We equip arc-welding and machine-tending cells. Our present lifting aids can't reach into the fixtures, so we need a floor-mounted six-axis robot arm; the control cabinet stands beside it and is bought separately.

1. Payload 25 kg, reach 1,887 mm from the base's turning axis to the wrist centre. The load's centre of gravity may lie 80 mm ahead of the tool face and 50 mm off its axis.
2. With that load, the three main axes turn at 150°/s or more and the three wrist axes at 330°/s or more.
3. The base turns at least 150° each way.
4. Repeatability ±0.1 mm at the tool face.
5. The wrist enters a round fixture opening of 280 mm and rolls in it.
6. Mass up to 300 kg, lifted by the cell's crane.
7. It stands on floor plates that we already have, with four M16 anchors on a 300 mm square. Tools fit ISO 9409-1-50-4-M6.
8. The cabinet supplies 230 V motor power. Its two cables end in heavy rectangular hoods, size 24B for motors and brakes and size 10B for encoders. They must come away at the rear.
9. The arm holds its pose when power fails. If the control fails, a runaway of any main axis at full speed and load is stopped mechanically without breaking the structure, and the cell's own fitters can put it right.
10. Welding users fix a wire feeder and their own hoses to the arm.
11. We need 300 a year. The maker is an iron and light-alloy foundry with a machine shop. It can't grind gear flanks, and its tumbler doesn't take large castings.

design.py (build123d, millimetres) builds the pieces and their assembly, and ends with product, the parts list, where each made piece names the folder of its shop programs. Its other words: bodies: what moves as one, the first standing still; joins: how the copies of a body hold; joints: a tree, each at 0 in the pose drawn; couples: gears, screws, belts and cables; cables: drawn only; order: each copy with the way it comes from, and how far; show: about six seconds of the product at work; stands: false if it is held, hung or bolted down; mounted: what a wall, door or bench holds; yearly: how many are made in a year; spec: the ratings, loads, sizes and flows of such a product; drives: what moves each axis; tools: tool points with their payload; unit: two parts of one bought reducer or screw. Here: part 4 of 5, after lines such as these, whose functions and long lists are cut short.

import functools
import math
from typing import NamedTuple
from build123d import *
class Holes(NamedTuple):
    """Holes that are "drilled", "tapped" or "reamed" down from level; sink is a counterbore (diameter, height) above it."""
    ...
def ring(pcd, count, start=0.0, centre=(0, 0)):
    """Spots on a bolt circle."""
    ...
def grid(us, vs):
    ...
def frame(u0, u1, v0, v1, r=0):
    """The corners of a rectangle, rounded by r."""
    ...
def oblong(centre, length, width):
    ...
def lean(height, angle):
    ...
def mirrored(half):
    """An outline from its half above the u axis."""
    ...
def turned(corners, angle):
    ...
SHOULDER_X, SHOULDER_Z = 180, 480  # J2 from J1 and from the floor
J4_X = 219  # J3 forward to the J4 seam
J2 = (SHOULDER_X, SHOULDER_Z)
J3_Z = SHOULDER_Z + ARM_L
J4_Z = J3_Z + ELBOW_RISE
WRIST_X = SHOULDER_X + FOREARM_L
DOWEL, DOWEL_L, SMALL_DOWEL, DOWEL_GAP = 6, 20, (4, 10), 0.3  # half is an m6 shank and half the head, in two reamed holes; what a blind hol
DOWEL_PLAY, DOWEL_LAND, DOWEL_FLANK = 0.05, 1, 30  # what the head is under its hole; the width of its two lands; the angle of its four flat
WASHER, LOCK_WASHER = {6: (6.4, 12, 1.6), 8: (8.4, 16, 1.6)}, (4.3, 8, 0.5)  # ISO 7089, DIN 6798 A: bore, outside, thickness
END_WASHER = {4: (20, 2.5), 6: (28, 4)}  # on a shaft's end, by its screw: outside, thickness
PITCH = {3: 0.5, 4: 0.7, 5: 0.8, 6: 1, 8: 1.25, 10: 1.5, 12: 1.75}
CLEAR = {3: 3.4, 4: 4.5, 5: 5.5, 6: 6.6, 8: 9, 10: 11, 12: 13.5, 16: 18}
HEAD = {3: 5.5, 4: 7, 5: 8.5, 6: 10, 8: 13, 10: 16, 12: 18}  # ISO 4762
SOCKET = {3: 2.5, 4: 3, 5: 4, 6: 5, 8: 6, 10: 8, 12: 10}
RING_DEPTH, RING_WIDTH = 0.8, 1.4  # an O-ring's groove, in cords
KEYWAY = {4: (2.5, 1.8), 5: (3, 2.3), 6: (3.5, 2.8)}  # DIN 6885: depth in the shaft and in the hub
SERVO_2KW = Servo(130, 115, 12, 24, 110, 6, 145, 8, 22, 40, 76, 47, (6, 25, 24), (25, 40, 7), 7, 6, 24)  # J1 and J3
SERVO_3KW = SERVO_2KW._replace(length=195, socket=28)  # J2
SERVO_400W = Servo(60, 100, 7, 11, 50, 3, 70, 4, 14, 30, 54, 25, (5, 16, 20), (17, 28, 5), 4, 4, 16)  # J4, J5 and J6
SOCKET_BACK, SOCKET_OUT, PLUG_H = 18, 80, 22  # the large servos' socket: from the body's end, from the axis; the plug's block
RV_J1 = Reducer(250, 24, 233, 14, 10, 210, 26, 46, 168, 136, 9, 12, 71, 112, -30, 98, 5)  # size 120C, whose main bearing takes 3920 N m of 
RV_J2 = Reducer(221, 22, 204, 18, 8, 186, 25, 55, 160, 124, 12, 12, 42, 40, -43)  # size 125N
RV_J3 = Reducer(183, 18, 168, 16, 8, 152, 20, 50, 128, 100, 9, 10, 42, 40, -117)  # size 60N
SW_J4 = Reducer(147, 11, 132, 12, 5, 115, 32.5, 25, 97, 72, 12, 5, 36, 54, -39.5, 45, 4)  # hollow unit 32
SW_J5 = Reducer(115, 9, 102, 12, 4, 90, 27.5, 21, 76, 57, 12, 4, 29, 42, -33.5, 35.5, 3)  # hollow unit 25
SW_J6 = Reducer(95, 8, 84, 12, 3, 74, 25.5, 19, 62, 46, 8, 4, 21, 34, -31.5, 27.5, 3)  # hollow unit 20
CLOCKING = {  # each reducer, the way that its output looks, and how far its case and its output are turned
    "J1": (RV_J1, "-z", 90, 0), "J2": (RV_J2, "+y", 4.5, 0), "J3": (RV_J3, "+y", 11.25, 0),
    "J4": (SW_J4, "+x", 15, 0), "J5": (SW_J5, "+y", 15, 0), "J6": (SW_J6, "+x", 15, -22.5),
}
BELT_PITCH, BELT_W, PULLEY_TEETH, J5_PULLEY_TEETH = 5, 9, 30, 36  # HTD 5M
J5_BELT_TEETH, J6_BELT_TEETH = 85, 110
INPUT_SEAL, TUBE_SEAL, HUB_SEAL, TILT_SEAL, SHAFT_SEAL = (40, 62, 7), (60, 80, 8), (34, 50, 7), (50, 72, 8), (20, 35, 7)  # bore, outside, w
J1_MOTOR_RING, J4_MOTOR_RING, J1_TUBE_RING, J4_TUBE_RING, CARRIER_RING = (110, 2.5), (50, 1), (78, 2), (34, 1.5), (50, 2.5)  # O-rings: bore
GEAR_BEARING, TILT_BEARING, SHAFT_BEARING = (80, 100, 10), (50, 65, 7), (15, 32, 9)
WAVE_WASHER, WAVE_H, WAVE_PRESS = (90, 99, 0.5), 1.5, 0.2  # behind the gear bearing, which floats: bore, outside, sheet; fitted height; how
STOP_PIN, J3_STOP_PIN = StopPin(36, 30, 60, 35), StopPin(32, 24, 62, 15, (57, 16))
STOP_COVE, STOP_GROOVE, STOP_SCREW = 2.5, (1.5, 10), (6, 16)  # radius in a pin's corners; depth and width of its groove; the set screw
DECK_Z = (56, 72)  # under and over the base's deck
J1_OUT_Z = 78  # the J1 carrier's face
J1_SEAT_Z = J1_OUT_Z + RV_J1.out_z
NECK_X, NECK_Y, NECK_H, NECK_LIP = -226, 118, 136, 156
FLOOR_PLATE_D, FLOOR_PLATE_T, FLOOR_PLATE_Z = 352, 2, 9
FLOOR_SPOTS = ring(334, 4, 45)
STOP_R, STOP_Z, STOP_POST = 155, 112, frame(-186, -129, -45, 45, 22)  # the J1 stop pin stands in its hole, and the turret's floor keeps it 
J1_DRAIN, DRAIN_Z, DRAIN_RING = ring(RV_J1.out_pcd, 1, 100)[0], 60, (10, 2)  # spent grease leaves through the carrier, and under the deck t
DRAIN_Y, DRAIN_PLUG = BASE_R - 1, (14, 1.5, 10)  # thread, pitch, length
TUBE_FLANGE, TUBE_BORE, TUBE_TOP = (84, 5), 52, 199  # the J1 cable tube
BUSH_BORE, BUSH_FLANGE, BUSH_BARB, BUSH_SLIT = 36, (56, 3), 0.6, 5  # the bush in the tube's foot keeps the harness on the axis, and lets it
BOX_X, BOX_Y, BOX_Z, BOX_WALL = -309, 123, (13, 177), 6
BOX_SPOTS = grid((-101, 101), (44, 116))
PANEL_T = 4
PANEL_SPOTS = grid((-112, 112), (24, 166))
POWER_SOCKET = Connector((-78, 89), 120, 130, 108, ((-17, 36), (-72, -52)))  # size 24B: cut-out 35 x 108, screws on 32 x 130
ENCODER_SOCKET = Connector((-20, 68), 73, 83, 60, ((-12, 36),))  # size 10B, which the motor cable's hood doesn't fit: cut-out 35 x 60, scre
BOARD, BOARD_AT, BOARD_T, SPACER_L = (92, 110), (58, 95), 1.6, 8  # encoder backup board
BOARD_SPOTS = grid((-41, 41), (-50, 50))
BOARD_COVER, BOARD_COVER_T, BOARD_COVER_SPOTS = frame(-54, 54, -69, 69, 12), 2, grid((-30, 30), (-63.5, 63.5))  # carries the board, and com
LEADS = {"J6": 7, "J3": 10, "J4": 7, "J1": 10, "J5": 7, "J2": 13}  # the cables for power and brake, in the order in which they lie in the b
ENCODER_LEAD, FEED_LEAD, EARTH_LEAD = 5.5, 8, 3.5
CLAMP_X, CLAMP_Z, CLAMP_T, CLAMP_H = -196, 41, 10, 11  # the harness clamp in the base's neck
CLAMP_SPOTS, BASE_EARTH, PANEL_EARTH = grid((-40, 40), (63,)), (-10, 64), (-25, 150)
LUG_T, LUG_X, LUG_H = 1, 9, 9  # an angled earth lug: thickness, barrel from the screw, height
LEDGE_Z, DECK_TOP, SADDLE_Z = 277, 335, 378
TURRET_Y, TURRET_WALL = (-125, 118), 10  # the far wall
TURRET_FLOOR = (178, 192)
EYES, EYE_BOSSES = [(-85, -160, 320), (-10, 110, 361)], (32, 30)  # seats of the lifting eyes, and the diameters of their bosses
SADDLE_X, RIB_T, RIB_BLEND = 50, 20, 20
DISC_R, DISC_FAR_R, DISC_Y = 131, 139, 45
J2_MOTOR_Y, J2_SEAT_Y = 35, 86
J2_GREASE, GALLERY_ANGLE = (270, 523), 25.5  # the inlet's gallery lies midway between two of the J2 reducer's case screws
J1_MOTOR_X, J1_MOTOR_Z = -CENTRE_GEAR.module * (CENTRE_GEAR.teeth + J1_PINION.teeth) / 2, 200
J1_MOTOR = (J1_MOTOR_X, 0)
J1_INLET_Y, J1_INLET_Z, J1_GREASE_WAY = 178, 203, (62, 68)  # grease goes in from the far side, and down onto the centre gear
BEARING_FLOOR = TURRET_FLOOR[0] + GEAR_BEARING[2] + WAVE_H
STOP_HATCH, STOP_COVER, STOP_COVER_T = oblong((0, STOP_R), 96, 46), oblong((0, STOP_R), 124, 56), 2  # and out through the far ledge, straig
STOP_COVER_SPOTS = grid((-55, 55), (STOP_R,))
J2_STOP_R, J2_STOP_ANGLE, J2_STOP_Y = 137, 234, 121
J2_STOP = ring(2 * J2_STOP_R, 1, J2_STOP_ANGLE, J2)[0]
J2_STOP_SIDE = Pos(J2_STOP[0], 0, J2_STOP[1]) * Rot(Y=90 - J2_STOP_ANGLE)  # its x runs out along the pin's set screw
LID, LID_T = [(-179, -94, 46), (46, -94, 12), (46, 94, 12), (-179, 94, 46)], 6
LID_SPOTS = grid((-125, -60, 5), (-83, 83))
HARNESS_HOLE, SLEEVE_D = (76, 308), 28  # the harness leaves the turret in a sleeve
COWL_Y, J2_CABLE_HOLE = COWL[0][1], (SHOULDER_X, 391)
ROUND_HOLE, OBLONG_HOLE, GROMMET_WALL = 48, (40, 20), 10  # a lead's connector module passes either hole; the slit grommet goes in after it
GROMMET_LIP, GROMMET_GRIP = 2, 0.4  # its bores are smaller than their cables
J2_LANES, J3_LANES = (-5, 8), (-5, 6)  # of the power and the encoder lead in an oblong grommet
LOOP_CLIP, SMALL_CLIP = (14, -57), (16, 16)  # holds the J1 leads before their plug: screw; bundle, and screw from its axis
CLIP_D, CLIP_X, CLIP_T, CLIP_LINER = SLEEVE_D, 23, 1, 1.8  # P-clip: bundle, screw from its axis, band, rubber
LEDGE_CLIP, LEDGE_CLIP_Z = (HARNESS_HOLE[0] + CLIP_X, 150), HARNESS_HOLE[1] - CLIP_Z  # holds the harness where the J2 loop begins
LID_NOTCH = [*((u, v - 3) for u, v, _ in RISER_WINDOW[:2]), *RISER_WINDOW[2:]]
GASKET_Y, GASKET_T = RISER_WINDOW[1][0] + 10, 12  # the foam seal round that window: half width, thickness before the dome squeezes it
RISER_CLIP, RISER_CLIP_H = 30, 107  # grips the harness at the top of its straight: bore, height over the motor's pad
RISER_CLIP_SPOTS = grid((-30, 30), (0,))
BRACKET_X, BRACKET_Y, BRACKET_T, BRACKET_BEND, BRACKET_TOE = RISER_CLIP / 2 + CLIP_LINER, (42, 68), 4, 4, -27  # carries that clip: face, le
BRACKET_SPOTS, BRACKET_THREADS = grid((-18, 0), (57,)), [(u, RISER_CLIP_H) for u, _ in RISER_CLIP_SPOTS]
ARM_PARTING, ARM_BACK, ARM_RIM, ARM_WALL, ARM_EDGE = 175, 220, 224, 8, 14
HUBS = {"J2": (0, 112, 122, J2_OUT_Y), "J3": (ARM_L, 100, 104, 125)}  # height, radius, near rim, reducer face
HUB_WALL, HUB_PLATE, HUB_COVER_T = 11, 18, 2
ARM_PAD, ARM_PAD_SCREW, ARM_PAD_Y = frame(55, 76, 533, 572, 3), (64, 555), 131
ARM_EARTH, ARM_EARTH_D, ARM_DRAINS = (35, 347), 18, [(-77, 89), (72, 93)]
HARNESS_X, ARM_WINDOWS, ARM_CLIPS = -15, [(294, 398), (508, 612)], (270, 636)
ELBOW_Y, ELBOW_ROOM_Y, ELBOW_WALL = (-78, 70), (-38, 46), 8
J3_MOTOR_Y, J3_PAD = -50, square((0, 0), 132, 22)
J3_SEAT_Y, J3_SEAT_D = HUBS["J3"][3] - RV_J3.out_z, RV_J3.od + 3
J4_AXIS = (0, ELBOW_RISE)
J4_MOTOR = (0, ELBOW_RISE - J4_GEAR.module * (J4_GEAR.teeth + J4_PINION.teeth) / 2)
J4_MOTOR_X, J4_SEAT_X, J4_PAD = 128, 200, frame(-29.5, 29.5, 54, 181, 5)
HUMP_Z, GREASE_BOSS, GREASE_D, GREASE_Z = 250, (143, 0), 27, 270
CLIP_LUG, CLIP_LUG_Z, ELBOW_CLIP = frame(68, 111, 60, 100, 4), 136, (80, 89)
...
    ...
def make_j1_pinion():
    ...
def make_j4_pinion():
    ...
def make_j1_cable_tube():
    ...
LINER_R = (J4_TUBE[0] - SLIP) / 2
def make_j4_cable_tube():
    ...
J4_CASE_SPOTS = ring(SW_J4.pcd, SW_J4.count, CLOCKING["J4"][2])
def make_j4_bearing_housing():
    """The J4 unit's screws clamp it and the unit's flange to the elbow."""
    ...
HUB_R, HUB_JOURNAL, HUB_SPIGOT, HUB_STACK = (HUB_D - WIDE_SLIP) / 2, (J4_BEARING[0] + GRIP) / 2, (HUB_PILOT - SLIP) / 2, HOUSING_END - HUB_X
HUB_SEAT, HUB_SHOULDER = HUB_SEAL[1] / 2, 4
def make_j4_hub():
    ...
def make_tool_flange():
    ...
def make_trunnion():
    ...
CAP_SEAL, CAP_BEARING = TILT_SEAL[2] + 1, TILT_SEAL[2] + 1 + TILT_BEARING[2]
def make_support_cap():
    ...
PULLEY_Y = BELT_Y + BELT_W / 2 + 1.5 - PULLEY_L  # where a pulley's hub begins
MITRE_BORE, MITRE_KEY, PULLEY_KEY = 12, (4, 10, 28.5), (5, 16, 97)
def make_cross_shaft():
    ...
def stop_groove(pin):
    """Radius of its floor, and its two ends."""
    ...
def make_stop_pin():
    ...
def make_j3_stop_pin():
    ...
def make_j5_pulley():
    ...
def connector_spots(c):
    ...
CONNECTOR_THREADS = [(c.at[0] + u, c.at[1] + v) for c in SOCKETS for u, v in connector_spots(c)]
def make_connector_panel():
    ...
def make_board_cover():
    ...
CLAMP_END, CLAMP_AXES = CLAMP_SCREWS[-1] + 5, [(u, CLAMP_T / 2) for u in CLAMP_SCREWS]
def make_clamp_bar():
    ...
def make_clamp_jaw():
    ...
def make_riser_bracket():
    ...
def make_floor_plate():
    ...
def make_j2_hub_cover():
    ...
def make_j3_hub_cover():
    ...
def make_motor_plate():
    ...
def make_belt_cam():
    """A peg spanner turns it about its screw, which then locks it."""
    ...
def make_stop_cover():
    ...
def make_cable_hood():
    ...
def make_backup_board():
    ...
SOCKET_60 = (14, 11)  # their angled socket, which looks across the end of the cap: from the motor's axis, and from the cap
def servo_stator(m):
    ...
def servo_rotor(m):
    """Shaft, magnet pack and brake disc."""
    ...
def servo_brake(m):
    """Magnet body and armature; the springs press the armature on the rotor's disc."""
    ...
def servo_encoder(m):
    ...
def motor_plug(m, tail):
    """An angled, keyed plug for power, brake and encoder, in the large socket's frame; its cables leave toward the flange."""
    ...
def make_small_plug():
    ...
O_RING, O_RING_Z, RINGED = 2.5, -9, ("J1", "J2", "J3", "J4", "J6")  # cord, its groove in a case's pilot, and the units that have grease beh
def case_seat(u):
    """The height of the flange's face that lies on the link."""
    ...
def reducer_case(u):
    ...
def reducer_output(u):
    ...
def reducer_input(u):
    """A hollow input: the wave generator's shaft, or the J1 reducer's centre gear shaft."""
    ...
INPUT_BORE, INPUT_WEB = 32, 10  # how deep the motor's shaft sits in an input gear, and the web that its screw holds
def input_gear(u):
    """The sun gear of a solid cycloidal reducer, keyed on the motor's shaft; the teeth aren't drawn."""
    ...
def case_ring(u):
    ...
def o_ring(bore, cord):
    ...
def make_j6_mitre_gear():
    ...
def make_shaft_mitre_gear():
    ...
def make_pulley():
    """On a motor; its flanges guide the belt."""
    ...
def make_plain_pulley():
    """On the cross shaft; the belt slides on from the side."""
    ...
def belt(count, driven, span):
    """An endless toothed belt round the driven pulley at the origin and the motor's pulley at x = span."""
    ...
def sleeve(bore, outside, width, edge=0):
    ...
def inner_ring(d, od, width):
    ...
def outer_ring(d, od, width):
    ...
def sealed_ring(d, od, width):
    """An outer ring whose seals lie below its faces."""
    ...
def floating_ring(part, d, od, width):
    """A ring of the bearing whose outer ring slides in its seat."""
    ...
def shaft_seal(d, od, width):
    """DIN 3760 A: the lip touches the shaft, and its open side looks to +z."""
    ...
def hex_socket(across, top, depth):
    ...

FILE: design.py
@functools.cache
def cap_screw(d, length):
    """ISO 4762."""
    r, head, tip = d / 2, HEAD[d] / 2, min(0.12 * d, 0.6)
    with BuildPart() as screw:
        turn([(0, -length), (r - tip, -length), (r, tip - length), (r, 0), (head, 0), (head, 0.9 * d), (head - 0.1 * d, d), (0, d)])
        hex_socket(SOCKET[d], d, 0.55 * d)
    return screw.part


@functools.cache
def button_screw(d, length):
    """ISO 7380."""
    r, head, high, tip = d / 2, 0.95 * d, 0.55 * d, 0.12 * d
    with BuildPart() as screw:
        turn([(0, -length), (r - tip, -length), (r, tip - length), (r, 0), (head, 0), (head, 0.15 * high), (0.9 * head, 0.4 * high), (0.42 * head, high), (0, high)])
        hex_socket(SOCKET[d - 1] if d > 3 else 2, high, 0.6 * high)
    return screw.part


def sunk_head(d):
    """Radius and height of an ISO 10642 head."""
    return 1.12 * d, 0.62 * d


@functools.cache
def sunk_screw(d, length):
    """ISO 10642."""
    r, (head, high), tip = d / 2, sunk_head(d), 0.1 * d
    with BuildPart() as screw:
        turn([(0, -length), (r - tip, -length), (r, tip - length), (r, -high), (head, 0), (0, 0)])
        hex_socket(SOCKET[d - 1], 0, 0.7 * high)
    return screw.part


@functools.cache
def set_screw(d, length):
    """ISO 4026."""
    r, tip = d / 2, 0.1 * d
    with BuildPart() as screw:
        turn([(0, -length), (r - tip, -length), (r, tip - length), (r, 0), (0, 0)])
        hex_socket(d / 2, 0, d)
    return screw.part


def end_washer(d):
    (outside, t), (head, _), r = END_WASHER[d], sunk_head(d), CLEAR[d] / 2
    with BuildPart() as washer:
        turn([(r, 0), (outside / 2, 0), (outside / 2, t, 0.5), (head, t), (r, t - head + r)])
    return washer.part


def make_wave_washer():
    """Three waves, at their fitted height."""
    bore, outside, t = WAVE_WASHER
    wave, turns = (WAVE_H + WAVE_PRESS - t) / 2, [math.radians(a) for a in range(0, 360, 10)]
    rims = [Edge.make_spline([(d / 2 * math.cos(a), d / 2 * math.sin(a), wave + wave * math.cos(3 * a)) for a in turns], periodic=True) for d in (bore, outside)]
    with BuildPart() as washer:
        extrude(Face.make_surface_from_curves(*rims), t, dir=(0, 0, 1))
    return washer.part


def make_drain_plug():
    d, pitch, length = DRAIN_PLUG
    with BuildPart() as plug:
        turn([(0, -length), (d / 2 - 0.6 * pitch, -length), (d / 2, 0.6 * pitch - length), (d / 2, 0), (0, 0)])
        hex_socket(7, 0, 5)
    return plug.part


def make_screw_plug():
    with BuildPart() as plug:
        turn([(0, -8), (4.4, -8), (5, -7.4), (5, 0), (7, 0), (7, 3, 0.5), (0, 3)])
        hex_socket(5, 3, 5)
    return plug.part


def relief_plug(d, length, head, height, socket):
    # The sprung ball in its bore isn't drawn
    with BuildPart() as plug:
        turn([(1, -length), (d / 2 - 0.6, -length), (d / 2, 0.6 - length), (d / 2, 0), (head / 2, 0), (head / 2, height, 0.5), (1, height)])
        hex_socket(socket, height, 3)
    return plug.part


NIPPLE_SHANK, NIPPLE_THREAD = NIPPLE_U - SW_J5.od / 2, 5.5


def make_nipple():
    tip = -NIPPLE_SHANK - NIPPLE_THREAD
    with BuildPart() as nipple:
        turn([(1, tip), (2.4, tip), (3, tip + 0.6), (3, 3), (2.45, 4.4), (2.45, 5.8), (3.25, 6.8), (3.25, 7.9), (1.6, 10.5), (0, 10.5), (0, 0), (1, 0)])
        pad(ring(8.08, 6), "z", 0, 3)
    return nipple.part


def make_eye_bolt():
    """DIN 580 M12; the ring lies in the xz plane."""
    with BuildPart() as bolt:
        turn([(0, -20.5), (5, -20.5), (6, -19.5), (6, 0), (15, 0), (15, 4.5), (3.4, 10), (0, 10)])
        with Locations(Location((0, 0, 26), (90, 0, 0))):
            Torus(21, 6)
    return bolt.part


def key(width, length):
    """DIN 6885 A, lying as in a shaft along z, its underside on x = 0."""
    with BuildPart() as part:
        pad(frame(-width / 2, width / 2, -length / 2, length / 2, width / 2), "x", 0, width)
    return part.part


def dowel(d, length):
    """A diamond pin: the round shank lies below z = 0, and the head above it bears only toward +y and -y."""
    r, head, half, end, land = (d + 0.012) / 2, (d - DOWEL_PLAY) / 2, length / 2, d / 10, DOWEL_LAND / 2
    with BuildPart() as pin:
        turn([(0, -half), (r - end / 6, -half), (r, end - half), (r, 0), (head, 0), (head, half - end), (head - end, half), (0, half)])
        edge = math.sqrt(head**2 - land**2)
        for angle in (0, 180):
            pad(turned(mirrored([(land + lean(edge, DOWEL_FLANK), 0), (0, edge + land / lean(1, DOWEL_FLANK)), (d, d)]), angle), "z", 0, half, mode=CUT)
    return pin.part


def grommet(length, width, cables):
    """A blind grommet, pierced for its cables (diameter, spots). The wall's outer face is z = 0, and the inner lip has a lead-in."""
    # The slit that the cables go in by isn't drawn
    lip = oblong((0, 0), length + 2 * GROMMET_LIP, width + 2 * GROMMET_LIP)
    with BuildPart() as part:
        pad(lip, "z", 0, 3, edge=1)
        pad(oblong((0, 0), length, width), "z", 0, -GROMMET_WALL)
        pad(lip, "z", -GROMMET_WALL, -GROMMET_WALL - 4, 30)
        for d, spots in cables:
            for spot in spots:
                boss(d - GROMMET_GRIP, "z", spot, 3, -GROMMET_WALL - 4, mode=CUT)
    return part.part


def lead_grommet(axis, lanes):
    return grommet(*OBLONG_HOLE, [(d, [(u, 0)]) for d, u in zip((LEADS[axis], ENCODER_LEAD), lanes)])

def make_wrist_grommet():
    y, z = WRIST_LANES
    return grommet(ROUND_HOLE, ROUND_HOLE, [(LEADS["J5"], grid((-y, y), (z,))), (ENCODER_LEAD, grid((-y, y), (-z,)))])


def make_earth_lug():
    with BuildPart() as lug:
        pad([(-LUG_X, -2.5), (0, -2.5), (0, 2.5), (-LUG_X, 2.5)], "z", 0, LUG_T)
        boss(9, "z", (0, 0), 0, LUG_T)
        boss(EARTH_LEAD + 2, "z", (-LUG_X, 0), 0, LUG_H)
        boss(4.3, "z", (0, 0), 0, LUG_T, mode=CUT)
    return lug.part


def make_spacer():
    with BuildPart() as spacer:
        pad(ring(6.35, 6), "z", 0, SPACER_L)
        boss(3, "z", (0, 0), 0, SPACER_L, mode=CUT)
    return spacer.part


def clip_height(d):
    return d / 2 + CLIP_LINER + CLIP_T


def clip_band(d, x):
    """The screw stands at the origin, the bundle runs along y."""
    with BuildPart() as band:
        pad(frame(-x, 7.5, -7.5, 7.5), "z", 0, 2 * CLIP_T)
        boss(2 * clip_height(d) - 0.02, "y", (-x, clip_height(d)), -7.5, 7.5)
        boss(d + 2 * CLIP_LINER, "y", (-x, clip_height(d)), -8, 8, mode=CUT)
        boss(6.4, "z", (0, 0), 0, 2 * CLIP_T, mode=CUT)
    return band.part


def clip_liner(d, x):
    with BuildPart() as liner:
        turn([(d / 2, -8.5), (d / 2 + CLIP_LINER, -8.5), (d / 2 + CLIP_LINER, 8.5), (d / 2, 8.5)], "y", (-x, clip_height(d)))
    return liner.part


def make_riser_clip_band():
    """Its feet lie on z = 0, the bundle runs along y."""
    r, t, end = RISER_CLIP / 2 + CLIP_LINER, 2 * CLIP_T, RISER_CLIP_SPOTS[1][0] + 7.5
    with BuildPart() as band:
        pad(frame(-end, end, -7.5, 7.5, 2), "z", 0, t)
        pad([(-r - t, 0), (r + t, 0), (r + t, 2 * r + t, r + t), (-r - t, 2 * r + t, r + t)], "y", -7.5, 7.5)
        pad([(-r, 0), (r, 0), (r, 2 * r, r), (-r, 2 * r, r)], "y", -8, 8, mode=CUT)
        machine({"Screw holes": Holes("+z", RISER_CLIP_SPOTS, t, "drilled", CLEAR[5], t, True)})
    return band.part


def make_tube_bush():
    """The tube's end face is z = 0."""
    bore, hole, (flange, t), wall = BUSH_BORE / 2, ROUND_HOLE / 2, BUSH_FLANGE, TUBE_FLANGE[1] + 0.2
    with BuildPart() as bush:
        turn([(bore, -t, 5), (flange / 2, -t), (flange / 2, 0), (hole - 0.1, 0), (hole - 0.1, wall), (hole + BUSH_BARB, wall), (hole - 1, wall + t), (bore, wall + t, 4)])
        pad(frame(0, flange, -BUSH_SLIT / 2, BUSH_SLIT / 2), "z", -t, wall + t, mode=CUT)
    return bush.part


def make_cover_gasket():
    with BuildPart() as gasket:
        pad(frame(-GASKET_Y, GASKET_Y, DECK_TOP - LID_T, SADDLE_Z), "x", SADDLE_X - GASKET_T, SADDLE_X)
        pad(LID_NOTCH, "x", SADDLE_X - GASKET_T, SADDLE_X, mode=CUT)
    return gasket.part


CONNECTOR_FLANGE, CONNECTOR_BACK = 5, 16
MODULE, EARTH_TERMINAL = (34.2, 14.65), 8  # the 24B frame holds six clip-in modules, one for each motor's lead, and has an earth terminal at each end
MODULE_PLACES = [MODULE[1] * (k - 2.5) for k in range(len(LEADS))]
EARTH_PLACES = [side * (len(LEADS) * MODULE[1] + EARTH_TERMINAL) / 2 for side in (-1, 1)]


def connector(c, blocks):
    """The housing with its locking levers; blocks (place, length) are what its insert shows behind the panel, whose face is z = 0."""
    flange, body = c.screws / 2 + 5, c.body / 2
    with BuildPart() as housing:
        pad(frame(-21.5, 21.5, -flange, flange, 5), "z", 0, CONNECTOR_FLANGE)
        pad(frame(-21.5, 21.5, -body, body, 4), "z", CONNECTOR_FLANGE, 35, edge=1)
        pad(frame(-17.5, 17.5, 4.5 - body, body - 4.5, 2), "z", 35, 24, mode=CUT)
        for v, length in blocks:
            pad(frame(-MODULE[0] / 2, MODULE[0] / 2, v - length / 2, v + length / 2, 2), "z", 0, -CONNECTOR_BACK)
        for low, high in c.levers:
            pad(frame(-11.5, 11.5, low, high, 2), "z", CONNECTOR_FLANGE, 47, edge=2)
        machine({"Screw holes": Holes("-z", connector_spots(c), 0, "drilled", CLEAR[4], CONNECTOR_FLANGE)})
    return housing.part


def make_power_connector():
    return connector(POWER_SOCKET, [*((v, MODULE[1]) for v in MODULE_PLACES), *((v, EARTH_TERMINAL) for v in EARTH_PLACES)])


def make_encoder_connector():
    return connector(ENCODER_SOCKET, [(0, ENCODER_SOCKET.window - 3)])


# ---------------------------------------------------------------- places

ARM_AT, ELBOW_AT = Pos(SHOULDER_X, 0, SHOULDER_Z), Pos(SHOULDER_X, 0, J3_Z)
SEAM_AT, WRIST_AT = Pos(SHOULDER_X + J4_X, 0, J4_Z), Pos(WRIST_X, 0, J4_Z)
MOTORS = {  # servo, its place, and how far its rotor is turned
    "J1": (SERVO_2KW, facing("-z", J1_MOTOR_Z, J1_MOTOR, 180), -180),
    "J2": (SERVO_3KW, facing("+y", J2_MOTOR_Y, J2, 180), 0),
    "J3": (SERVO_2KW, ELBOW_AT * facing("+y", J3_MOTOR_Y, turn=180), 0),
    "J4": (SERVO_400W, ELBOW_AT * facing("+x", J4_MOTOR_X, J4_MOTOR, 90), 0),
    "J5": (SERVO_400W, WRIST_AT * facing("-y", -WRIST_MOTOR_Y, (J5_MOTOR_U, 0), 180), 180 / PULLEY_TEETH),
    "J6": (SERVO_400W, WRIST_AT * facing("+y", WRIST_MOTOR_Y, (J6_MOTOR_U, 0), -90), 90),
}
MOTOR = {axis: place for axis, (_, place, _) in MOTORS.items()}
ROTOR = {axis: place * Rot(Z=angle) for axis, (_, place, angle) in MOTORS.items()}
UNIT = {
    "J1": facing("-z", J1_SEAT_Z),
    "J2": facing("+y", J2_SEAT_Y, J2),
    "J3": ELBOW_AT * facing("+y", J3_SEAT_Y),
    "J4": ELBOW_AT * facing("+x", J4_SEAT_X, J4_AXIS),
    "J5": WRIST_AT * facing("+y", J5_OUT_Y - SW_J5.out_z),
    "J6": WRIST_AT * facing("+x", J6_SEAT_X),
}
UNITS = {axis: unit for axis, (unit, *_) in CLOCKING.items()}
CASE = {axis: UNIT[axis] * Rot(Z=angle) for axis, (_, _, angle, _) in CLOCKING.items()}
OUTPUT = {axis: UNIT[axis] * Rot(Z=angle) for axis, (_, _, _, angle) in CLOCKING.items()}
FLIP = Rot(X=180)
INPUT_END = {axis: UNIT[axis] * Pos(Z=UNITS[axis].in_z) * FLIP for axis in UNITS}
CROSS_AT = WRIST_AT * facing("+y", 0)
CAP_AT = WRIST_AT * facing("+y", CHEEK_Y)
HUB_AT, TOOL_AT = SEAM_AT * facing("+x", HUB_X), WRIST_AT * facing("+x", J6_OUT_X)
J4_BEARINGS = [SEAM_AT * facing("+x", x) for x in J4_BEARING_X]
SHAFT_BEARINGS = [CROSS_AT * Pos(Z=y) for y in SHAFT_BEARING_Y]
PANEL_AT = facing("+x", BOX_X - PANEL_T)
BOARD_COVER_AT = facing("+x", BOX_X - PANEL_T - BOARD_COVER_T, BOARD_AT)
BOARD_PLACE, CLAMP_AT = BOARD_COVER_AT * Pos(Z=BOARD_COVER_T + SPACER_L), facing("+x", CLAMP_X - CLAMP_T)
LUGS = [facing("+x", BOX_X, PANEL_EARTH), facing("-x", CLAMP_X, BASE_EARTH), ARM_AT * facing("+y", ARM_RIM, ARM_EARTH)]
HOOD_AT = ELBOW_AT * facing("-x", J4_MOTOR_X - J4_TUBE[3], J4_AXIS)
PLATES = [WRIST_AT * facing(way, sense(way) * WRIST_MOTOR_Y, (u, 0)) for way, u in (("-y", J5_MOTOR_U), ("+y", J6_MOTOR_U))]
COVERS = [WRIST_AT * facing(way, sense(way) * WRIST_Y) for way in ("-y", "+y")]
ON_SHOULDER = {axis: ROTOR[axis] * Pos(Z=MOTORS[axis][0].shoulder) for axis in ("J1", "J4", "J5", "J6")}  # the pinions and the motors' pulleys
SHAFT_ENDS = {**{axis: place * Pos(Z=hub_length(MOTORS[axis][0])) for axis, place in ON_SHOULDER.items()}, "Cross": CROSS_AT * Pos(Z=PULLEY_Y + PULLEY_L)}
CAMS = [place * Pos(0, CAM_V - CAM_THROW) for place in PLATES]
LOOP_CLIP_AT, RISER_CLIP_AT = facing("+z", J1_MOTOR_Z, LOOP_CLIP, 90), facing("-x", BRACKET_X, (0, J1_MOTOR_Z + RISER_CLIP_H))
CLIPS = [facing("+z", LEDGE_CLIP_Z, LEDGE_CLIP), *(ARM_AT * facing("+y", ARM_RIM, (HARNESS_X + CLIP_X, z)) for z in ARM_CLIPS),
         ELBOW_AT * facing("+z", CLIP_LUG_Z, (ELBOW_CLIP[0] + CLIP_X, ELBOW_CLIP[1]))]
PLUGS = {axis: place * (Pos(0, -SOCKET_OUT, SOCKET_BACK - m.length) if m.frame > 100 else Pos(0, SOCKET_60[0], -m.length - m.cap_l - SOCKET_60[1])) for axis, (m, place, _) in MOTORS.items()}
PORTS = {
    "J1 inlet": facing("+y", J1_INLET_Y, (J1_GREASE_WAY[0], J1_INLET_Z)),
    "J2 inlet": facing("-y", DISC_Y - 6, J2_GREASE),
    **{f"{axis} outlet": ARM_AT * facing("+y", out + HUB_PLATE, (0, z)) for axis, (z, _, _, out) in HUBS.items()},
    "J3 inlet": ELBOW_AT * facing("-x", J3_INLET_X, J3_INLET),
    "J4 inlet": ELBOW_AT * facing("+z", GREASE_Z, GREASE_BOSS),
    "J4 outlet": ELBOW_AT * SLOPE_AT * facing("+x", J4_DRAIN_SEAT, J4_DRAIN),
    "J6 outlet": WRIST_AT * facing("-z", -TILT_PORT_Z),
}
J2_STOP_AT, J3_STOP_AT = facing("+y", J2_STOP_Y, J2_STOP), ELBOW_AT * facing("+y", J3_STOP_Y, J3_STOP)
LINER_AT = ELBOW_AT * facing("+x", J4_MOTOR_X, J4_AXIS)
DOWELS = [SEAM_AT * facing(way, x, spot, 90) for way, x, spot in (("-x", HUB_END, COLLAR_DOWEL), ("+x", COLLAR_L, ROOT_DOWEL), ("+x", FOREARM_END, NECK_DOWEL))]
# No anvil reaches behind a strain wave unit's output, so its pin is pressed into the link; all others are pressed into their units.
LINK_DOWELS = {("J4", "output"): "J4 hub-1", ("J5", "output"): "Tilt housing-1", ("J6", "output"): "Tool flange-1"}


def dowel_place(axis, part):
    """Where a reducer's pin stands, with its x along the radius."""
    u = UNITS[axis]
    place, way, level = (CASE, "+z" if case_seat(u) else "-z", case_seat(u)) if part == "case" else (OUTPUT, "+z", u.out_z)
    if (axis, part) in LINK_DOWELS:
        way, level = "-z", level + DOWEL_GAP
    x, y = dowel_spot(u, part)
    return place[axis] * Rot(Z=math.degrees(math.atan2(y, x))) * facing(way, level, (math.hypot(x, y), 0))


UNIT_DOWELS = {(axis, part): dowel_place(axis, part) for axis in UNITS for part in ("case", "output")}
LARGE_UNIT_DOWELS, SMALL_UNIT_DOWELS = list(UNIT_DOWELS)[:6], list(UNIT_DOWELS)[6:]
WASHERS = {  # under the screws that join the light alloy links: thread, places
    "Collar": (6, [SEAM_AT * facing("+x", HUB_END + COLLAR_GRIP, spot) for spot in COLLAR_SPOTS]),
    "Root": (6, [SEAM_AT * facing("-x", COLLAR_L - ROOT_GRIP, spot) for spot in ROOT_SPOTS]),
    "Neck": (8, [SEAM_AT * facing("-x", POCKET_X[1], spot) for spot in NECK_SPOTS]),
}


def in_groove(face_at, size):
    """The place of an O-ring that is squeezed under a face."""
    return face_at * Pos(Z=RING_DEPTH * size[1] / 2)


def key_place(shaft_at, shaft, size):
    return shaft_at * Pos(shaft / 2 - KEYWAY[size[0]][0], 0, size[2])


def seated(place, way, level, spots):
    """Screws whose heads bear at level and look along way."""
    return [place * facing(way, level, spot) for spot in spots]


def case_screws(axis, way="+z"):
    u = UNITS[axis]
    return u.screw, seated(CASE[axis], way, u.flange if way == "+z" else 0, ring(u.pcd, u.count))


def output_screws(axis, grip):
    u = UNITS[axis]
    return u.out_screw, seated(OUTPUT[axis], "+z", u.out_z + grip, ring(u.out_pcd, u.out_count))


def input_screws(axis, grip):
    u = UNITS[axis]
    return u.in_screw, seated(INPUT_END[axis], "+z", grip, ring(u.in_pcd, 6))


def motor_screws(axis):
    m = MOTORS[axis][0]
    return m.screw, seated(MOTOR[axis], "-z", -m.flange, ring(m.pcd, 4, 45))


def washer_screws(name):
    d, places = WASHERS[name]
    return d, [place * Pos(Z=WASHER[d][2]) for place in places]


def end_screw(shaft, d):
    return d, [SHAFT_ENDS[shaft] * Pos(Z=END_WASHER[d][1])]


def stop_screw(place, way, pin, face):
    """Its tip bears on the floor of the pin's groove."""
    d, length = STOP_SCREW
    return length, d, seated(place, way, sense(way) * (stop_groove(pin)[0] + length), [(face - pin.groove, 0)])


def earth_screw(k):
    return 4, [LUGS[k] * Pos(Z=LUG_T + LOCK_WASHER[2])]


# The screws through the reducers are of class 12.9 and unplated; all others are of class 8.8, and those with washers come with them captive (ISO 10644).
# The earth screws have toothed washers, and all other screws that aren't in plastic are set with medium threadlocker
HERE = Pos()
SCREWS = {  # body, length, thread, places; socket cap screws unless listed in BUTTON_HEADS, SUNK_HEADS or HEADLESS; lengths
    "Floor plate screw": ("base", 10, 5, seated(HERE, "-z", FLOOR_PLATE_Z - FLOOR_PLATE_T, FLOOR_SPOTS)),
    "Box screw": ("base", 20, 6, seated(HERE, "-x", NECK_X - 7, BOX_SPOTS)),
    "Panel screw": ("base", 12, 5, seated(HERE, "-x", BOX_X - PANEL_T, PANEL_SPOTS)),
    "Connector screw": ("base", 10, 4, seated(HERE, "-x", BOX_X - PANEL_T - CONNECTOR_FLANGE, CONNECTOR_THREADS)),
    "Board cover screw": ("base", 6, 4, seated(BOARD_COVER_AT, "-z", 0, BOARD_COVER_SPOTS)),
    "Spacer screw": ("base", 6, 3, seated(BOARD_COVER_AT, "-z", 0, BOARD_SPOTS)),
    "Board screw": ("base", 5, 3, seated(BOARD_PLACE, "+z", BOARD_T, BOARD_SPOTS)),
    "Panel earth screw": ("base", 6, *earth_screw(0)),
    "Base earth screw": ("base", 8, *earth_screw(1)),
    "Clamp screw": ("base", 20, 4, seated(CLAMP_AT, "+y", CLAMP_Z + CLAMP_H, CLAMP_AXES)),
    "Clamp bar screw": ("base", 20, 6, seated(CLAMP_AT, "-z", 0, CLAMP_SPOTS)),
    "J1 carrier screw": ("base", 40, *output_screws("J1", J1_OUT_Z - DECK_Z[0] - 2)),
    "J1 case screw": ("turret", 40, *case_screws("J1")),
    "Centre gear screw": ("J1 input", 20, *input_screws("J1", 13)),
    "J1 motor screw": ("turret", 20, *motor_screws("J1")),
    "J1 pinion screw": ("J1 rotor", 20, *end_screw("J1", 6)),
    "Loop clip screw": ("turret", 10, 6, [LOOP_CLIP_AT * Pos(Z=2 * CLIP_T)]),
    "Riser bracket screw": ("turret", 12, 6, seated(HERE, "+z", J1_MOTOR_Z + BRACKET_T, BRACKET_SPOTS)),
    "Riser clip screw": ("turret", 8, 5, seated(RISER_CLIP_AT, "+z", 2 * CLIP_T, RISER_CLIP_SPOTS)),
    "Turret cover screw": ("turret", 12, 5, seated(HERE, "+z", DECK_TOP - 2.5, LID_SPOTS)),
    "Stop cover screw": ("turret", 10, 5, seated(HERE, "+z", LEDGE_Z + STOP_COVER_T, STOP_COVER_SPOTS)),
    "J2 stop screw": ("turret", *stop_screw(J2_STOP_SIDE, "+x", STOP_PIN, J2_STOP_Y)),
    "Ledge clip screw": ("turret", 12, 6, [CLIPS[0] * Pos(Z=2 * CLIP_T)]),
    "J2 case screw": ("turret", 40, *case_screws("J2")),
    "J2 motor screw": ("turret", 25, *motor_screws("J2")),
    "J2 input screw": ("J2 rotor", 25, 6, [ROTOR["J2"] * Pos(Z=SERVO_3KW.shaft_l + INPUT_WEB)]),
    "J2 carrier screw": ("lower arm", 35, *output_screws("J2", HUB_PLATE)),
    "J3 carrier screw": ("lower arm", 35, *output_screws("J3", HUB_PLATE)),
    "Hub cover screw": ("lower arm", 10, 5, seated(ARM_AT, "+y", ARM_RIM + HUB_COVER_T, hub_spots("J2") + hub_spots("J3"))),
    "Arm clip screw": ("lower arm", 12, 6, [place * Pos(Z=2 * CLIP_T) for place in CLIPS[1:3]]),
    "Arm earth screw": ("lower arm", 10, *earth_screw(2)),
    "Arm pad screw": ("lower arm", 10, 6, seated(ARM_AT, "-y", ARM_PAD_Y, [ARM_PAD_SCREW])),
    "J3 case screw": ("elbow", 35, *case_screws("J3")),
    "J3 motor screw": ("elbow", 25, *motor_screws("J3")),
    "J3 input screw": ("J3 rotor", 25, 6, [ROTOR["J3"] * Pos(Z=SERVO_2KW.shaft_l + INPUT_WEB)]),
    "Elbow clip screw": ("elbow", 10, 6, [CLIPS[3] * Pos(Z=2 * CLIP_T)]),
    "J3 stop screw": ("elbow", *stop_screw(ELBOW_AT * Pos(J3_STOP[0], 0, J3_STOP[1]), "-x", J3_STOP_PIN, J3_STOP_Y)),
    "Hood screw": ("elbow", 12, 3, seated(HOOD_AT, "+z", HOOD_SEAT, HOOD_SPOTS)),
    "J4 tube screw": ("elbow", 10, 3, seated(LINER_AT, "-z", -J4_TUBE[3], J4_TUBE_SPOTS)),
    "J4 case screw": ("elbow", 80, SW_J4.screw, seated(SEAM_AT, "+x", HOUSING_END, J4_CASE_SPOTS)),
    "J4 motor screw": ("elbow", 14, *motor_screws("J4")),
    "J4 pinion screw": ("J4 rotor", 12, *end_screw("J4", 4)),
    "J4 gear screw": ("J4 input", 20, *input_screws("J4", J4_GEAR_INSIDE[0][1])),
    "J4 hub screw": ("forearm", 50, *output_screws("J4", HUB_GRIP)),
    "Collar screw": ("forearm", 20, *washer_screws("Collar")),
    "Root screw": ("forearm", 25, *washer_screws("Root")),
    "Neck screw": ("forearm", 30, *washer_screws("Neck")),
    "J5 case screw": ("forearm", 16, *case_screws("J5", "-z")),
    "J5 motor screw": ("forearm", 12, *motor_screws("J5")),
    "J6 motor screw": ("forearm", 12, *motor_screws("J6")),
    "J5 plate screw": ("forearm", 12, 5, seated(PLATES[0], "+z", PLATE[2], PLATE_SPOTS)),
    "J6 plate screw": ("forearm", 12, 5, seated(PLATES[1], "+z", PLATE[2], PLATE_SPOTS)),
    "J5 cam screw": ("forearm", 10, 4, seated(PLATES[0], "+z", PLATE[2], [(0, CAM_V)])),
    "J6 cam screw": ("forearm", 10, 4, seated(PLATES[1], "+z", PLATE[2], [(0, CAM_V)])),
    "J5 shaft screw": ("J5 rotor", 12, *end_screw("J5", 4)),
    "J6 shaft screw": ("J6 rotor", 12, *end_screw("J6", 4)),
    "Cross shaft screw": ("cross shaft", 12, *end_screw("Cross", 4)),
    "Support cap screw": ("forearm", 16, 4, seated(CAP_AT, "+z", SW_J5.flange, ring(SW_J5.pcd, 6))),
    "Near cover screw": ("forearm", 14, 4, seated(COVERS[0], "+z", COVER_HEAD, COVER_SPOTS)),
    "Far cover screw": ("forearm", 14, 4, seated(COVERS[1], "+z", COVER_HEAD, COVER_SPOTS)),
    "J5 pulley screw": ("J5 input", 8, *input_screws("J5", 4)),
    "J5 output screw": ("tilt housing", 14, *output_screws("J5", TILT_FLOOR - J5_OUT_Y)),
    "Trunnion screw": ("tilt housing", 12, 4, seated(CROSS_AT, "+z", TILT_Y + TRUNNION_T, TRUNNION_SPOTS)),
    "Mitre end screw": ("cross shaft", 10, 4, seated(CROSS_AT, "-z", MITRE_FRONT - 1.5, [(0, 0)])),
    "J6 case screw": ("tilt housing", 16, *case_screws("J6")),
    "J6 gear screw": ("J6 input", 10, *input_screws("J6", J6_SEAT_X + SW_J6.in_z - MITRE_FRONT)),
    "Tool flange screw": ("flange", 12, *output_screws("J6", 6)),
}
PLATED = {"J2 motor screw", "J3 motor screw", "Neck screw", "Near cover screw", "Far cover screw", "Turret cover screw", "Stop cover screw", "Hub cover screw", "Collar screw",
          "Panel earth screw", "Base earth screw", "Arm earth screw", "Arm pad screw"}
BUTTON_HEADS = {"Floor plate screw", "Turret cover screw", "Stop cover screw", "Hub cover screw", "Spacer screw", "Board screw", "Board cover screw", "Panel screw"}
SUNK_HEADS = {"J1 pinion screw", "J4 pinion screw", "J5 shaft screw", "J6 shaft screw", "Cross shaft screw"}
HEADLESS = {"J2 stop screw", "J3 stop screw"}
PRECOATED = {"Riser bracket screw", "Riser clip screw"}  # short screws, which the harness works to and fro


def screw_kind(name):
    kinds = (BUTTON_HEADS, "ISO7380", button_screw), (SUNK_HEADS, "ISO10642", sunk_screw), (HEADLESS, "ISO4026", set_screw), (SCREWS, "ISO4762", cap_screw)
    return next(kind for names, *kind in kinds if name in names)


def screws(name):
    _, length, d, places = SCREWS[name]
    return [place * screw_kind(name)[1](d, length) for place in places]


def washers(name):
    d, places = WASHERS[name]
    return copies(sleeve(*WASHER[d]), places)


def oil_seals(m, axes):
    return copies(shaft_seal(*m.seal), [MOTOR[axis] * Pos(Z=m.spigot - m.seal[2]) for axis in axes])


def copies(piece, places):
    return [place * piece for place in places]


if __name__ == "__main__":
    mid_servos, small_servos = ("J1", "J3"), ("J4", "J5", "J6")
    assembly = Compound(children=[
        HERE * make_base(),  # Base-1
        facing("-z", FLOOR_PLATE_Z) * make_floor_plate(),  # Floor plate-1
        HERE * make_connector_box(),  # Connector box-1
        PANEL_AT * make_connector_panel(),  # Connector panel-1
        facing("-x", BOX_X - PANEL_T, POWER_SOCKET.at, 180) * make_power_connector(),  # Power connector-1
        facing("-x", BOX_X - PANEL_T, ENCODER_SOCKET.at, 180) * make_encoder_connector(),  # Encoder connector-1
        BOARD_COVER_AT * make_board_cover(),  # Board cover-1
        *copies(make_spacer(), seated(BOARD_COVER_AT, "+z", BOARD_COVER_T, BOARD_SPOTS)),  # Board spacer
        BOARD_PLACE * make_backup_board(),  # Backup board-1
        *copies(make_earth_lug(), LUGS),  # Earth lug
        *copies(sleeve(*LOCK_WASHER), [place * Pos(Z=LUG_T) for place in LUGS]),  # Lock washer
        CLAMP_AT * make_clamp_bar(),  # Clamp bar-1
        CLAMP_AT * make_clamp_jaw(),  # Clamp jaw-1
        *copies(make_stop_pin(), [Pos(-STOP_R, 0, STOP_Z), J2_STOP_AT]),  # Stop pin
        facing("+y", DRAIN_Y - 1.5, (J1_DRAIN[0], DRAIN_Z)) * make_drain_plug(),  # Drain plug-1
        in_groove(facing("-z", J1_OUT_Z, J1_DRAIN), DRAIN_RING) * o_ring(*DRAIN_RING),  # Drain O-ring-1

        Pos(Z=J1_OUT_Z) * make_j1_cable_tube(),  # J1 cable tube-1
        Pos(Z=J1_OUT_Z - TUBE_FLANGE[1]) * make_tube_bush(),  # Tube bush-1
        in_groove(facing("-z", J1_OUT_Z), J1_TUBE_RING) * o_ring(*J1_TUBE_RING),  # J1 tube O-ring-1
        CASE["J1"] * reducer_case(RV_J1),  # J1 reducer case-1
        OUTPUT["J1"] * reducer_output(RV_J1),  # J1 reducer carrier-1
        UNIT["J1"] * reducer_input(RV_J1),  # J1 reducer input-1
        UNIT["J1"] * Pos(Z=O_RING_Z) * o_ring(*case_ring(RV_J1)),  # J1 O-ring-1
        INPUT_END["J1"] * make_centre_gear(),  # Centre gear-1
        Pos(Z=TURRET_FLOOR[0]) * floating_ring("inner", *GEAR_BEARING),  # Gear bearing inner ring-1
        Pos(Z=TURRET_FLOOR[0]) * floating_ring("outer", *GEAR_BEARING),  # Gear bearing outer ring-1
        Pos(Z=BEARING_FLOOR - WAVE_H - WAVE_PRESS) * make_wave_washer(),  # Wave washer-1
        facing("-z", TUBE_TOP - 2) * shaft_seal(*TUBE_SEAL),  # Tube seal-1
        HERE * make_turret(),  # Turret-1
        HERE * make_turret_cover(),  # Turret cover-1
        HERE * make_cover_gasket(),  # Cover gasket-1
        *copies(make_eye_bolt(), [Location(eye, (0, 0, 90)) for eye in EYES]),  # Lifting eye
        Pos(Z=LEDGE_Z) * make_stop_cover(),  # Stop cover-1
        facing("+y", TURRET_Y[1], HARNESS_HOLE) * grommet(ROUND_HOLE, ROUND_HOLE, [(SLEEVE_D, [(0, 0)])]),  # Turret grommet-1
        facing("-y", COWL_Y, J2_CABLE_HOLE) * lead_grommet("J2", J2_LANES),  # Saddle grommet-1
        LOOP_CLIP_AT * clip_band(*SMALL_CLIP),  # Loop clip band-1
        LOOP_CLIP_AT * clip_liner(*SMALL_CLIP),  # Loop clip liner-1
        Pos(Z=J1_MOTOR_Z) * make_riser_bracket(),  # Riser bracket-1
        RISER_CLIP_AT * make_riser_clip_band(),  # Riser clip band-1
        RISER_CLIP_AT * Pos(Z=-CLIP_T) * clip_liner(RISER_CLIP, 0),  # Riser clip liner-1
        in_groove(MOTOR["J1"], J1_MOTOR_RING) * o_ring(*J1_MOTOR_RING),  # J1 motor O-ring-1
        *copies(servo_stator(SERVO_2KW), [MOTOR[a] for a in mid_servos]),  # Servo 1800 W stator
        *copies(servo_rotor(SERVO_2KW), [ROTOR[a] for a in mid_servos]),  # Servo 1800 W rotor
        *copies(servo_brake(SERVO_2KW), [MOTOR[a] for a in mid_servos]),  # Servo 1800 W brake
        *copies(servo_encoder(SERVO_2KW), [MOTOR[a] for a in mid_servos]),  # Servo 1800 W encoder
        *oil_seals(SERVO_2KW, mid_servos),  # Servo 1800 W oil seal
        PLUGS["J1"] * motor_plug(SERVO_2KW, 4),  # J1 motor plug-1
        PLUGS["J3"] * motor_plug(SERVO_2KW, 18),  # Motor plug-1
        ON_SHOULDER["J1"] * make_j1_pinion(),  # J1 pinion-1
        SHAFT_ENDS["J1"] * end_washer(SERVO_2KW.end),  # Large end washer-1
        MOTOR["J2"] * servo_stator(SERVO_3KW),  # Servo 3000 W stator-1
        ROTOR["J2"] * servo_rotor(SERVO_3KW),  # Servo 3000 W rotor-1
        MOTOR["J2"] * servo_brake(SERVO_3KW),  # Servo 3000 W brake-1
        MOTOR["J2"] * servo_encoder(SERVO_3KW),  # Servo 3000 W encoder-1
        *oil_seals(SERVO_3KW, ["J2"]),  # Servo 3000 W oil seal
        PLUGS["J2"] * motor_plug(SERVO_3KW, 4),  # J2 motor plug-1
        *copies(key(*SERVO_2KW.key[:2]), [key_place(ROTOR[a], SERVO_2KW.shaft, SERVO_2KW.key) for a in ("J1", "J2", "J3")]),  # Large key
        *copies(shaft_seal(*INPUT_SEAL), [MOTOR[a] * Pos(Z=17 - INPUT_SEAL[2]) for a in ("J2", "J3")]),  # Input seal
        CASE["J2"] * reducer_case(RV_J2),  # J2 reducer case-1
        OUTPUT["J2"] * reducer_output(RV_J2),  # J2 reducer carrier-1
        UNIT["J2"] * Rot(Z=180) * input_gear(RV_J2),  # J2 reducer input-1
        UNIT["J2"] * Pos(Z=O_RING_Z) * o_ring(*case_ring(RV_J2)),  # J2 O-ring-1
        ARM_AT * make_lower_arm(),  # Lower arm-1
        *copies(o_ring(*CARRIER_RING), [in_groove(ARM_AT * facing("+y", out, (0, z)), CARRIER_RING) for z, _, _, out in HUBS.values()]),  # Carrier O-ring
        ARM_AT * facing("+y", ARM_RIM) * make_j2_hub_cover(),  # J2 hub cover-1
        ELBOW_AT * facing("+y", ARM_RIM) * make_j3_hub_cover(),  # J3 hub cover-1
        *copies(clip_band(CLIP_D, CLIP_X), CLIPS),  # Clip band
        *copies(clip_liner(CLIP_D, CLIP_X), CLIPS),  # Clip liner
        *copies(make_screw_plug(), PORTS.values()),  # Grease plug
        CASE["J3"] * reducer_case(RV_J3),  # J3 reducer case-1
        OUTPUT["J3"] * reducer_output(RV_J3),  # J3 reducer carrier-1
        UNIT["J3"] * Rot(Z=180) * input_gear(RV_J3),  # J3 reducer input-1
        UNIT["J3"] * Pos(Z=O_RING_Z) * o_ring(*case_ring(RV_J3)),  # J3 O-ring-1
        ELBOW_AT * make_elbow_housing(),  # Elbow housing-1
        J3_STOP_AT * make_j3_stop_pin(),  # J3 stop pin-1
        ELBOW_AT * facing("-y", ELBOW_ROOM_Y[0] - GROMMET_WALL, J3_CABLE_HOLE) * lead_grommet("J3", J3_LANES),  # Elbow grommet-1
        in_groove(MOTOR["J4"], J4_MOTOR_RING) * o_ring(*J4_MOTOR_RING),  # J4 motor O-ring-1
        *copies(servo_stator(SERVO_400W), [MOTOR[a] for a in small_servos]),  # Servo 400 W stator
        *copies(servo_rotor(SERVO_400W), [ROTOR[a] for a in small_servos]),  # Servo 400 W rotor
        *copies(servo_brake(SERVO_400W), [MOTOR[a] for a in small_servos]),  # Servo 400 W brake
        *copies(servo_encoder(SERVO_400W), [MOTOR[a] for a in small_servos]),  # Servo 400 W encoder
        *oil_seals(SERVO_400W, small_servos),  # Servo 400 W oil seal
        *copies(make_small_plug(), [PLUGS[a] for a in small_servos]),  # Small motor plug
        *copies(key(*PULLEY_KEY[:2]), [*(key_place(ROTOR[a], SERVO_400W.shaft, SERVO_400W.key) for a in small_servos), key_place(CROSS_AT, SERVO_400W.shaft, PULLEY_KEY)]),  # Small key
        ON_SHOULDER["J4"] * make_j4_pinion(),  # J4 pinion-1
        *copies(end_washer(SERVO_400W.end), [SHAFT_ENDS[shaft] for shaft in (*small_servos, "Cross")]),  # Small end washer
        INPUT_END["J4"] * make_j4_gear(),  # J4 gear-1
        CASE["J4"] * reducer_case(SW_J4),  # J4 reducer housing-1
        OUTPUT["J4"] * reducer_output(SW_J4),  # J4 reducer output-1
        UNIT["J4"] * reducer_input(SW_J4),  # J4 reducer input-1
        UNIT["J4"] * Pos(Z=O_RING_Z) * o_ring(*case_ring(SW_J4)),  # J4 O-ring-1
        LINER_AT * make_j4_cable_tube(),  # J4 cable tube-1
        in_groove(LINER_AT, J4_TUBE_RING) * o_ring(*J4_TUBE_RING),  # J4 tube O-ring-1
        HOOD_AT * make_cable_hood(),  # Cable hood-1
        SEAM_AT * facing("+x", 0) * make_j4_bearing_housing(),  # J4 bearing housing-1
        *copies(inner_ring(*J4_BEARING), J4_BEARINGS),  # J4 bearing inner ring
        *copies(sealed_ring(*J4_BEARING), J4_BEARINGS),  # J4 bearing outer ring
        HUB_AT * Pos(Z=HUB_STACK - J4_SPACER) * sleeve(J4_BEARING[0] + 0.1, J4_RACES[0], J4_SPACER),  # J4 bearing spacer-1
        HUB_AT * make_j4_hub(),  # J4 hub-1
        HUB_AT * facing("-z", HUB_SHOULDER + HUB_SEAL[2]) * shaft_seal(2 * LINER_R, *HUB_SEAL[1:]),  # Hub seal-1
        SEAM_AT * make_j4_collar(),  # J4 collar-1
        SEAM_AT * make_forearm(),  # Forearm-1
        *copies(dowel(DOWEL, DOWEL_L), [*DOWELS, *(UNIT_DOWELS[key] for key in LARGE_UNIT_DOWELS)]),  # Dowel
        *copies(dowel(*SMALL_DOWEL), [UNIT_DOWELS[key] for key in SMALL_UNIT_DOWELS]),  # Small dowel
        *washers("Collar"),  # Collar washer
        *washers("Root"),  # Root washer
        *washers("Neck"),  # Neck washer
        WRIST_AT * make_wrist_fork(),  # Wrist fork-1
        WRIST_AT * facing("-x", WEB_U) * make_wrist_grommet(),  # Wrist grommet-1
        *copies(make_wrist_cover(), COVERS),  # Wrist cover
        WRIST_AT * facing("+x", NIPPLE_U, (NIPPLE_Y, 0)) * make_nipple(),  # Purge nipple-1
        WRIST_AT * facing("+z", SW_J5.od / 2, (0, NIPPLE_Y)) * relief_plug(*J5_RELIEF),  # J5 relief plug-1
        *copies(make_motor_plate(), PLATES),  # Motor plate
        *copies(make_belt_cam(), CAMS),  # Belt cam
        *copies(make_pulley(), [ON_SHOULDER[a] for a in ("J5", "J6")]),  # Pulley
        CROSS_AT * Pos(Z=PULLEY_Y) * make_plain_pulley(),  # Plain pulley-1
        WRIST_AT * facing("-y", -BELT_Y, turn=180) * belt(J5_BELT_TEETH, J5_PULLEY_TEETH, -J5_MOTOR_U),  # J5 belt-1
        WRIST_AT * facing("+y", BELT_Y, turn=180) * belt(J6_BELT_TEETH, PULLEY_TEETH, -J6_MOTOR_U),  # J6 belt-1
        INPUT_END["J5"] * make_j5_pulley(),  # J5 pulley-1
        CASE["J5"] * reducer_case(SW_J5),  # J5 reducer housing-1
        OUTPUT["J5"] * reducer_output(SW_J5),  # J5 reducer output-1
        UNIT["J5"] * reducer_input(SW_J5),  # J5 reducer input-1
        WRIST_AT * make_tilt_housing(),  # Tilt housing-1
        CROSS_AT * make_trunnion(),  # Trunnion-1
        CAP_AT * make_support_cap(),  # Support cap-1
        CAP_AT * Pos(Z=CAP_SEAL - TILT_SEAL[2]) * shaft_seal(*TILT_SEAL),  # Tilt seal-1
        CAP_AT * Pos(Z=CAP_SEAL) * inner_ring(*TILT_BEARING),  # Tilt bearing inner ring-1
        CAP_AT * Pos(Z=CAP_SEAL) * outer_ring(*TILT_BEARING),  # Tilt bearing outer ring-1
        CROSS_AT * make_cross_shaft(),  # Cross shaft-1
        *copies(inner_ring(*SHAFT_BEARING), SHAFT_BEARINGS),  # Shaft bearing inner ring
        *copies(outer_ring(*SHAFT_BEARING), SHAFT_BEARINGS),  # Shaft bearing outer ring
        CROSS_AT * Pos(Z=TRUNNION_Y[1]) * sleeve(SHAFT_BEARING[0] + 0.1, 19, PULLEY_Y - TRUNNION_Y[1]),  # Shaft spacer-1
        SHAFT_BEARINGS[0] * Pos(Z=SHAFT_BEARING[2]) * sleeve(SHAFT_BEARING[0] + 0.1, 19, SHAFT_BEARING_Y[1] - SHAFT_BEARING_Y[0] - SHAFT_BEARING[2]),  # Bearing spacer-1
        CROSS_AT * facing("-z", SHAFT_SEAL_Y) * shaft_seal(*SHAFT_SEAL),  # Cross shaft seal-1
        WRIST_AT * facing("+z", TILT_PORT_Z) * relief_plug(*J6_RELIEF),  # J6 relief plug-1
        key_place(CROSS_AT, MITRE_BORE, MITRE_KEY) * key(*MITRE_KEY[:2]),  # Mitre key-1
        CROSS_AT * Pos(Z=MITRE_HUB) * sleeve(*MITRE_SHIM),  # Mitre shim-1
        CROSS_AT * make_shaft_mitre_gear(),  # Shaft mitre gear-1
        CROSS_AT * Pos(Z=MITRE_FRONT - 1.5) * sleeve(4.3, 16, 1.5),  # Mitre washer-1
        WRIST_AT * facing("+x", 0) * make_j6_mitre_gear(),  # J6 mitre gear-1
        CASE["J6"] * reducer_case(SW_J6),  # J6 reducer housing-1
        OUTPUT["J6"] * reducer_output(SW_J6),  # J6 reducer output-1
        UNIT["J6"] * reducer_input(SW_J6),  # J6 reducer input-1
        UNIT["J6"] * Pos(Z=O_RING_Z) * o_ring(*case_ring(SW_J6)),  # J6 O-ring-1
        TOOL_AT * make_tool_flange(),  # Tool flange-1
        *screws("Floor plate screw"),  # Floor plate screw
        *screws("Box screw"),  # Box screw
        *screws("Panel screw"),  # Panel screw
        *screws("Connector screw"),  # Connector screw
        *screws("Board cover screw"),  # Board cover screw
        *screws("Spacer screw"),  # Spacer screw
        *screws("Board screw"),  # Board screw
        *screws("Panel earth screw"),  # Panel earth screw
        *screws("Base earth screw"),  # Base earth screw
        *screws("Clamp screw"),  # Clamp screw
        *screws("Clamp bar screw"),  # Clamp bar screw
        *screws("J1 carrier screw"),  # J1 carrier screw
        *screws("J1 case screw"),  # J1 case screw
        *screws("Centre gear screw"),  # Centre gear screw
        *screws("J1 motor screw"),  # J1 motor screw
        *screws("J1 pinion screw"),  # J1 pinion screw
        *screws("Loop clip screw"),  # Loop clip screw
        *screws("Riser bracket screw"),  # Riser bracket screw
        *screws("Riser clip screw"),  # Riser clip screw
        *screws("Turret cover screw"),  # Turret cover screw
        *screws("Stop cover screw"),  # Stop cover screw
        *screws("J2 stop screw"),  # J2 stop screw
        *screws("Ledge clip screw"),  # Ledge clip screw
        *screws("J2 case screw"),  # J2 case screw
        *screws("J2 motor screw"),  # J2 motor screw
        *screws("J2 input screw"),  # J2 input screw
        *screws("J2 carrier screw"),  # J2 carrier screw
        *screws("J3 carrier screw"),  # J3 carrier screw
        *screws("Hub cover screw"),  # Hub cover screw
        *screws("Arm clip screw"),  # Arm clip screw
        *screws("Arm earth screw"),  # Arm earth screw
        *screws("Arm pad screw"),  # Arm pad screw
        *screws("J3 case screw"),  # J3 case screw
        *screws("J3 motor screw"),  # J3 motor screw
        *screws("J3 input screw"),  # J3 input screw
        *screws("Elbow clip screw"),  # Elbow clip screw
        *screws("J3 stop screw"),  # J3 stop screw
        *screws("Hood screw"),  # Hood screw
        *screws("J4 tube screw"),  # J4 tube screw
        *screws("J4 case screw"),  # J4 case screw
        *screws("J4 motor screw"),  # J4 motor screw
        *screws("J4 pinion screw"),  # J4 pinion screw
        *screws("J4 gear screw"),  # J4 gear screw
        *screws("J4 hub screw"),  # J4 hub screw
        *screws("Collar screw"),  # Collar screw
        *screws("Root screw"),  # Root screw
        *screws("Neck screw"),  # Neck screw
        *screws("J5 case screw"),  # J5 case screw
        *screws("J5 motor screw"),  # J5 motor screw
        *screws("J6 motor screw"),  # J6 motor screw
        *screws("J5 plate screw"),  # J5 plate screw
        *screws("J6 plate screw"),  # J6 plate screw
        *screws("J5 cam screw"),  # J5 cam screw
        *screws("J6 cam screw"),  # J6 cam screw
        *screws("J5 shaft screw"),  # J5 shaft screw
        *screws("J6 shaft screw"),  # J6 shaft screw
        *screws("Cross shaft screw"),  # Cross shaft screw
        *screws("Support cap screw"),  # Support cap screw
        *screws("Near cover screw"),  # Near cover screw
        *screws("Far cover screw"),  # Far cover screw
        *screws("J5 pulley screw"),  # J5 pulley screw
        *screws("J5 output screw"),  # J5 output screw
        *screws("Trunnion screw"),  # Trunnion screw
        *screws("Mitre end screw"),  # Mitre end screw
        *screws("J6 case screw"),  # J6 case screw
        *screws("J6 gear screw"),  # J6 gear screw
        *screws("Tool flange screw"),  # Tool flange screw
    ])

# ---------------------------------------------------------------- the product

WHITE, BLACK = "#e9e6ee paint", "#17161a paint"


def every(name):
    return [f"{name}-{k + 1}" for k in range(len(SCREWS[name][3]))]


def made(folder, material, finish, **more):
    return {"folder": folder, "material": material, "finish": finish, **more}


def bought(name, material, finish, grams, **more):
    return {"bought": name, "material": material, "finish": finish, "grams": grams, **more}


def thread(d, start, end, male=False, pitch=None):
    return {"male": male, "d": d, "pitch": pitch or PITCH[d], "from": list(start), "to": list(end)}


def tapped(d, spots, start, end):
    return [thread(d, (*spot, start), (*spot, end)) for spot in spots]


def servo_pieces(watts, m, rating, grams):
    name, d = f"AC servo motor {watts} W, frame {m.frame}, 230 V, {rating}, with oil seal, thermistor overload protection, 24 V spring brake and 23-bit absolute encoder", m.socket
    large = m.frame > 100
    y, z, length = (-SOCKET_OUT, SOCKET_BACK - m.length, 9) if large else (SOCKET_60[0], -m.length - m.cap_l - SOCKET_60[1], 8)
    socket = [thread(d, (0, y, z), (0, y - length, z), True, 1)]
    return {
        f"Servo {watts} W stator": bought(name, "aluminium and electrical steel", BLACK, grams[0], threads=socket if large else []),
        f"Servo {watts} W rotor": bought(name, "steel", "bright steel", grams[1], threads=tapped(m.end, [(0, 0)], m.shaft_l, m.shaft_l - 3 * m.end)),
        f"Servo {watts} W brake": bought(name, "steel", "grey steel", grams[2]),
        f"Servo {watts} W encoder": bought(name, "aluminium", BLACK, grams[3], threads=[] if large else socket),
        f"Servo {watts} W oil seal": bought(name, "rubber", "black rubber", grams[4]),
    }
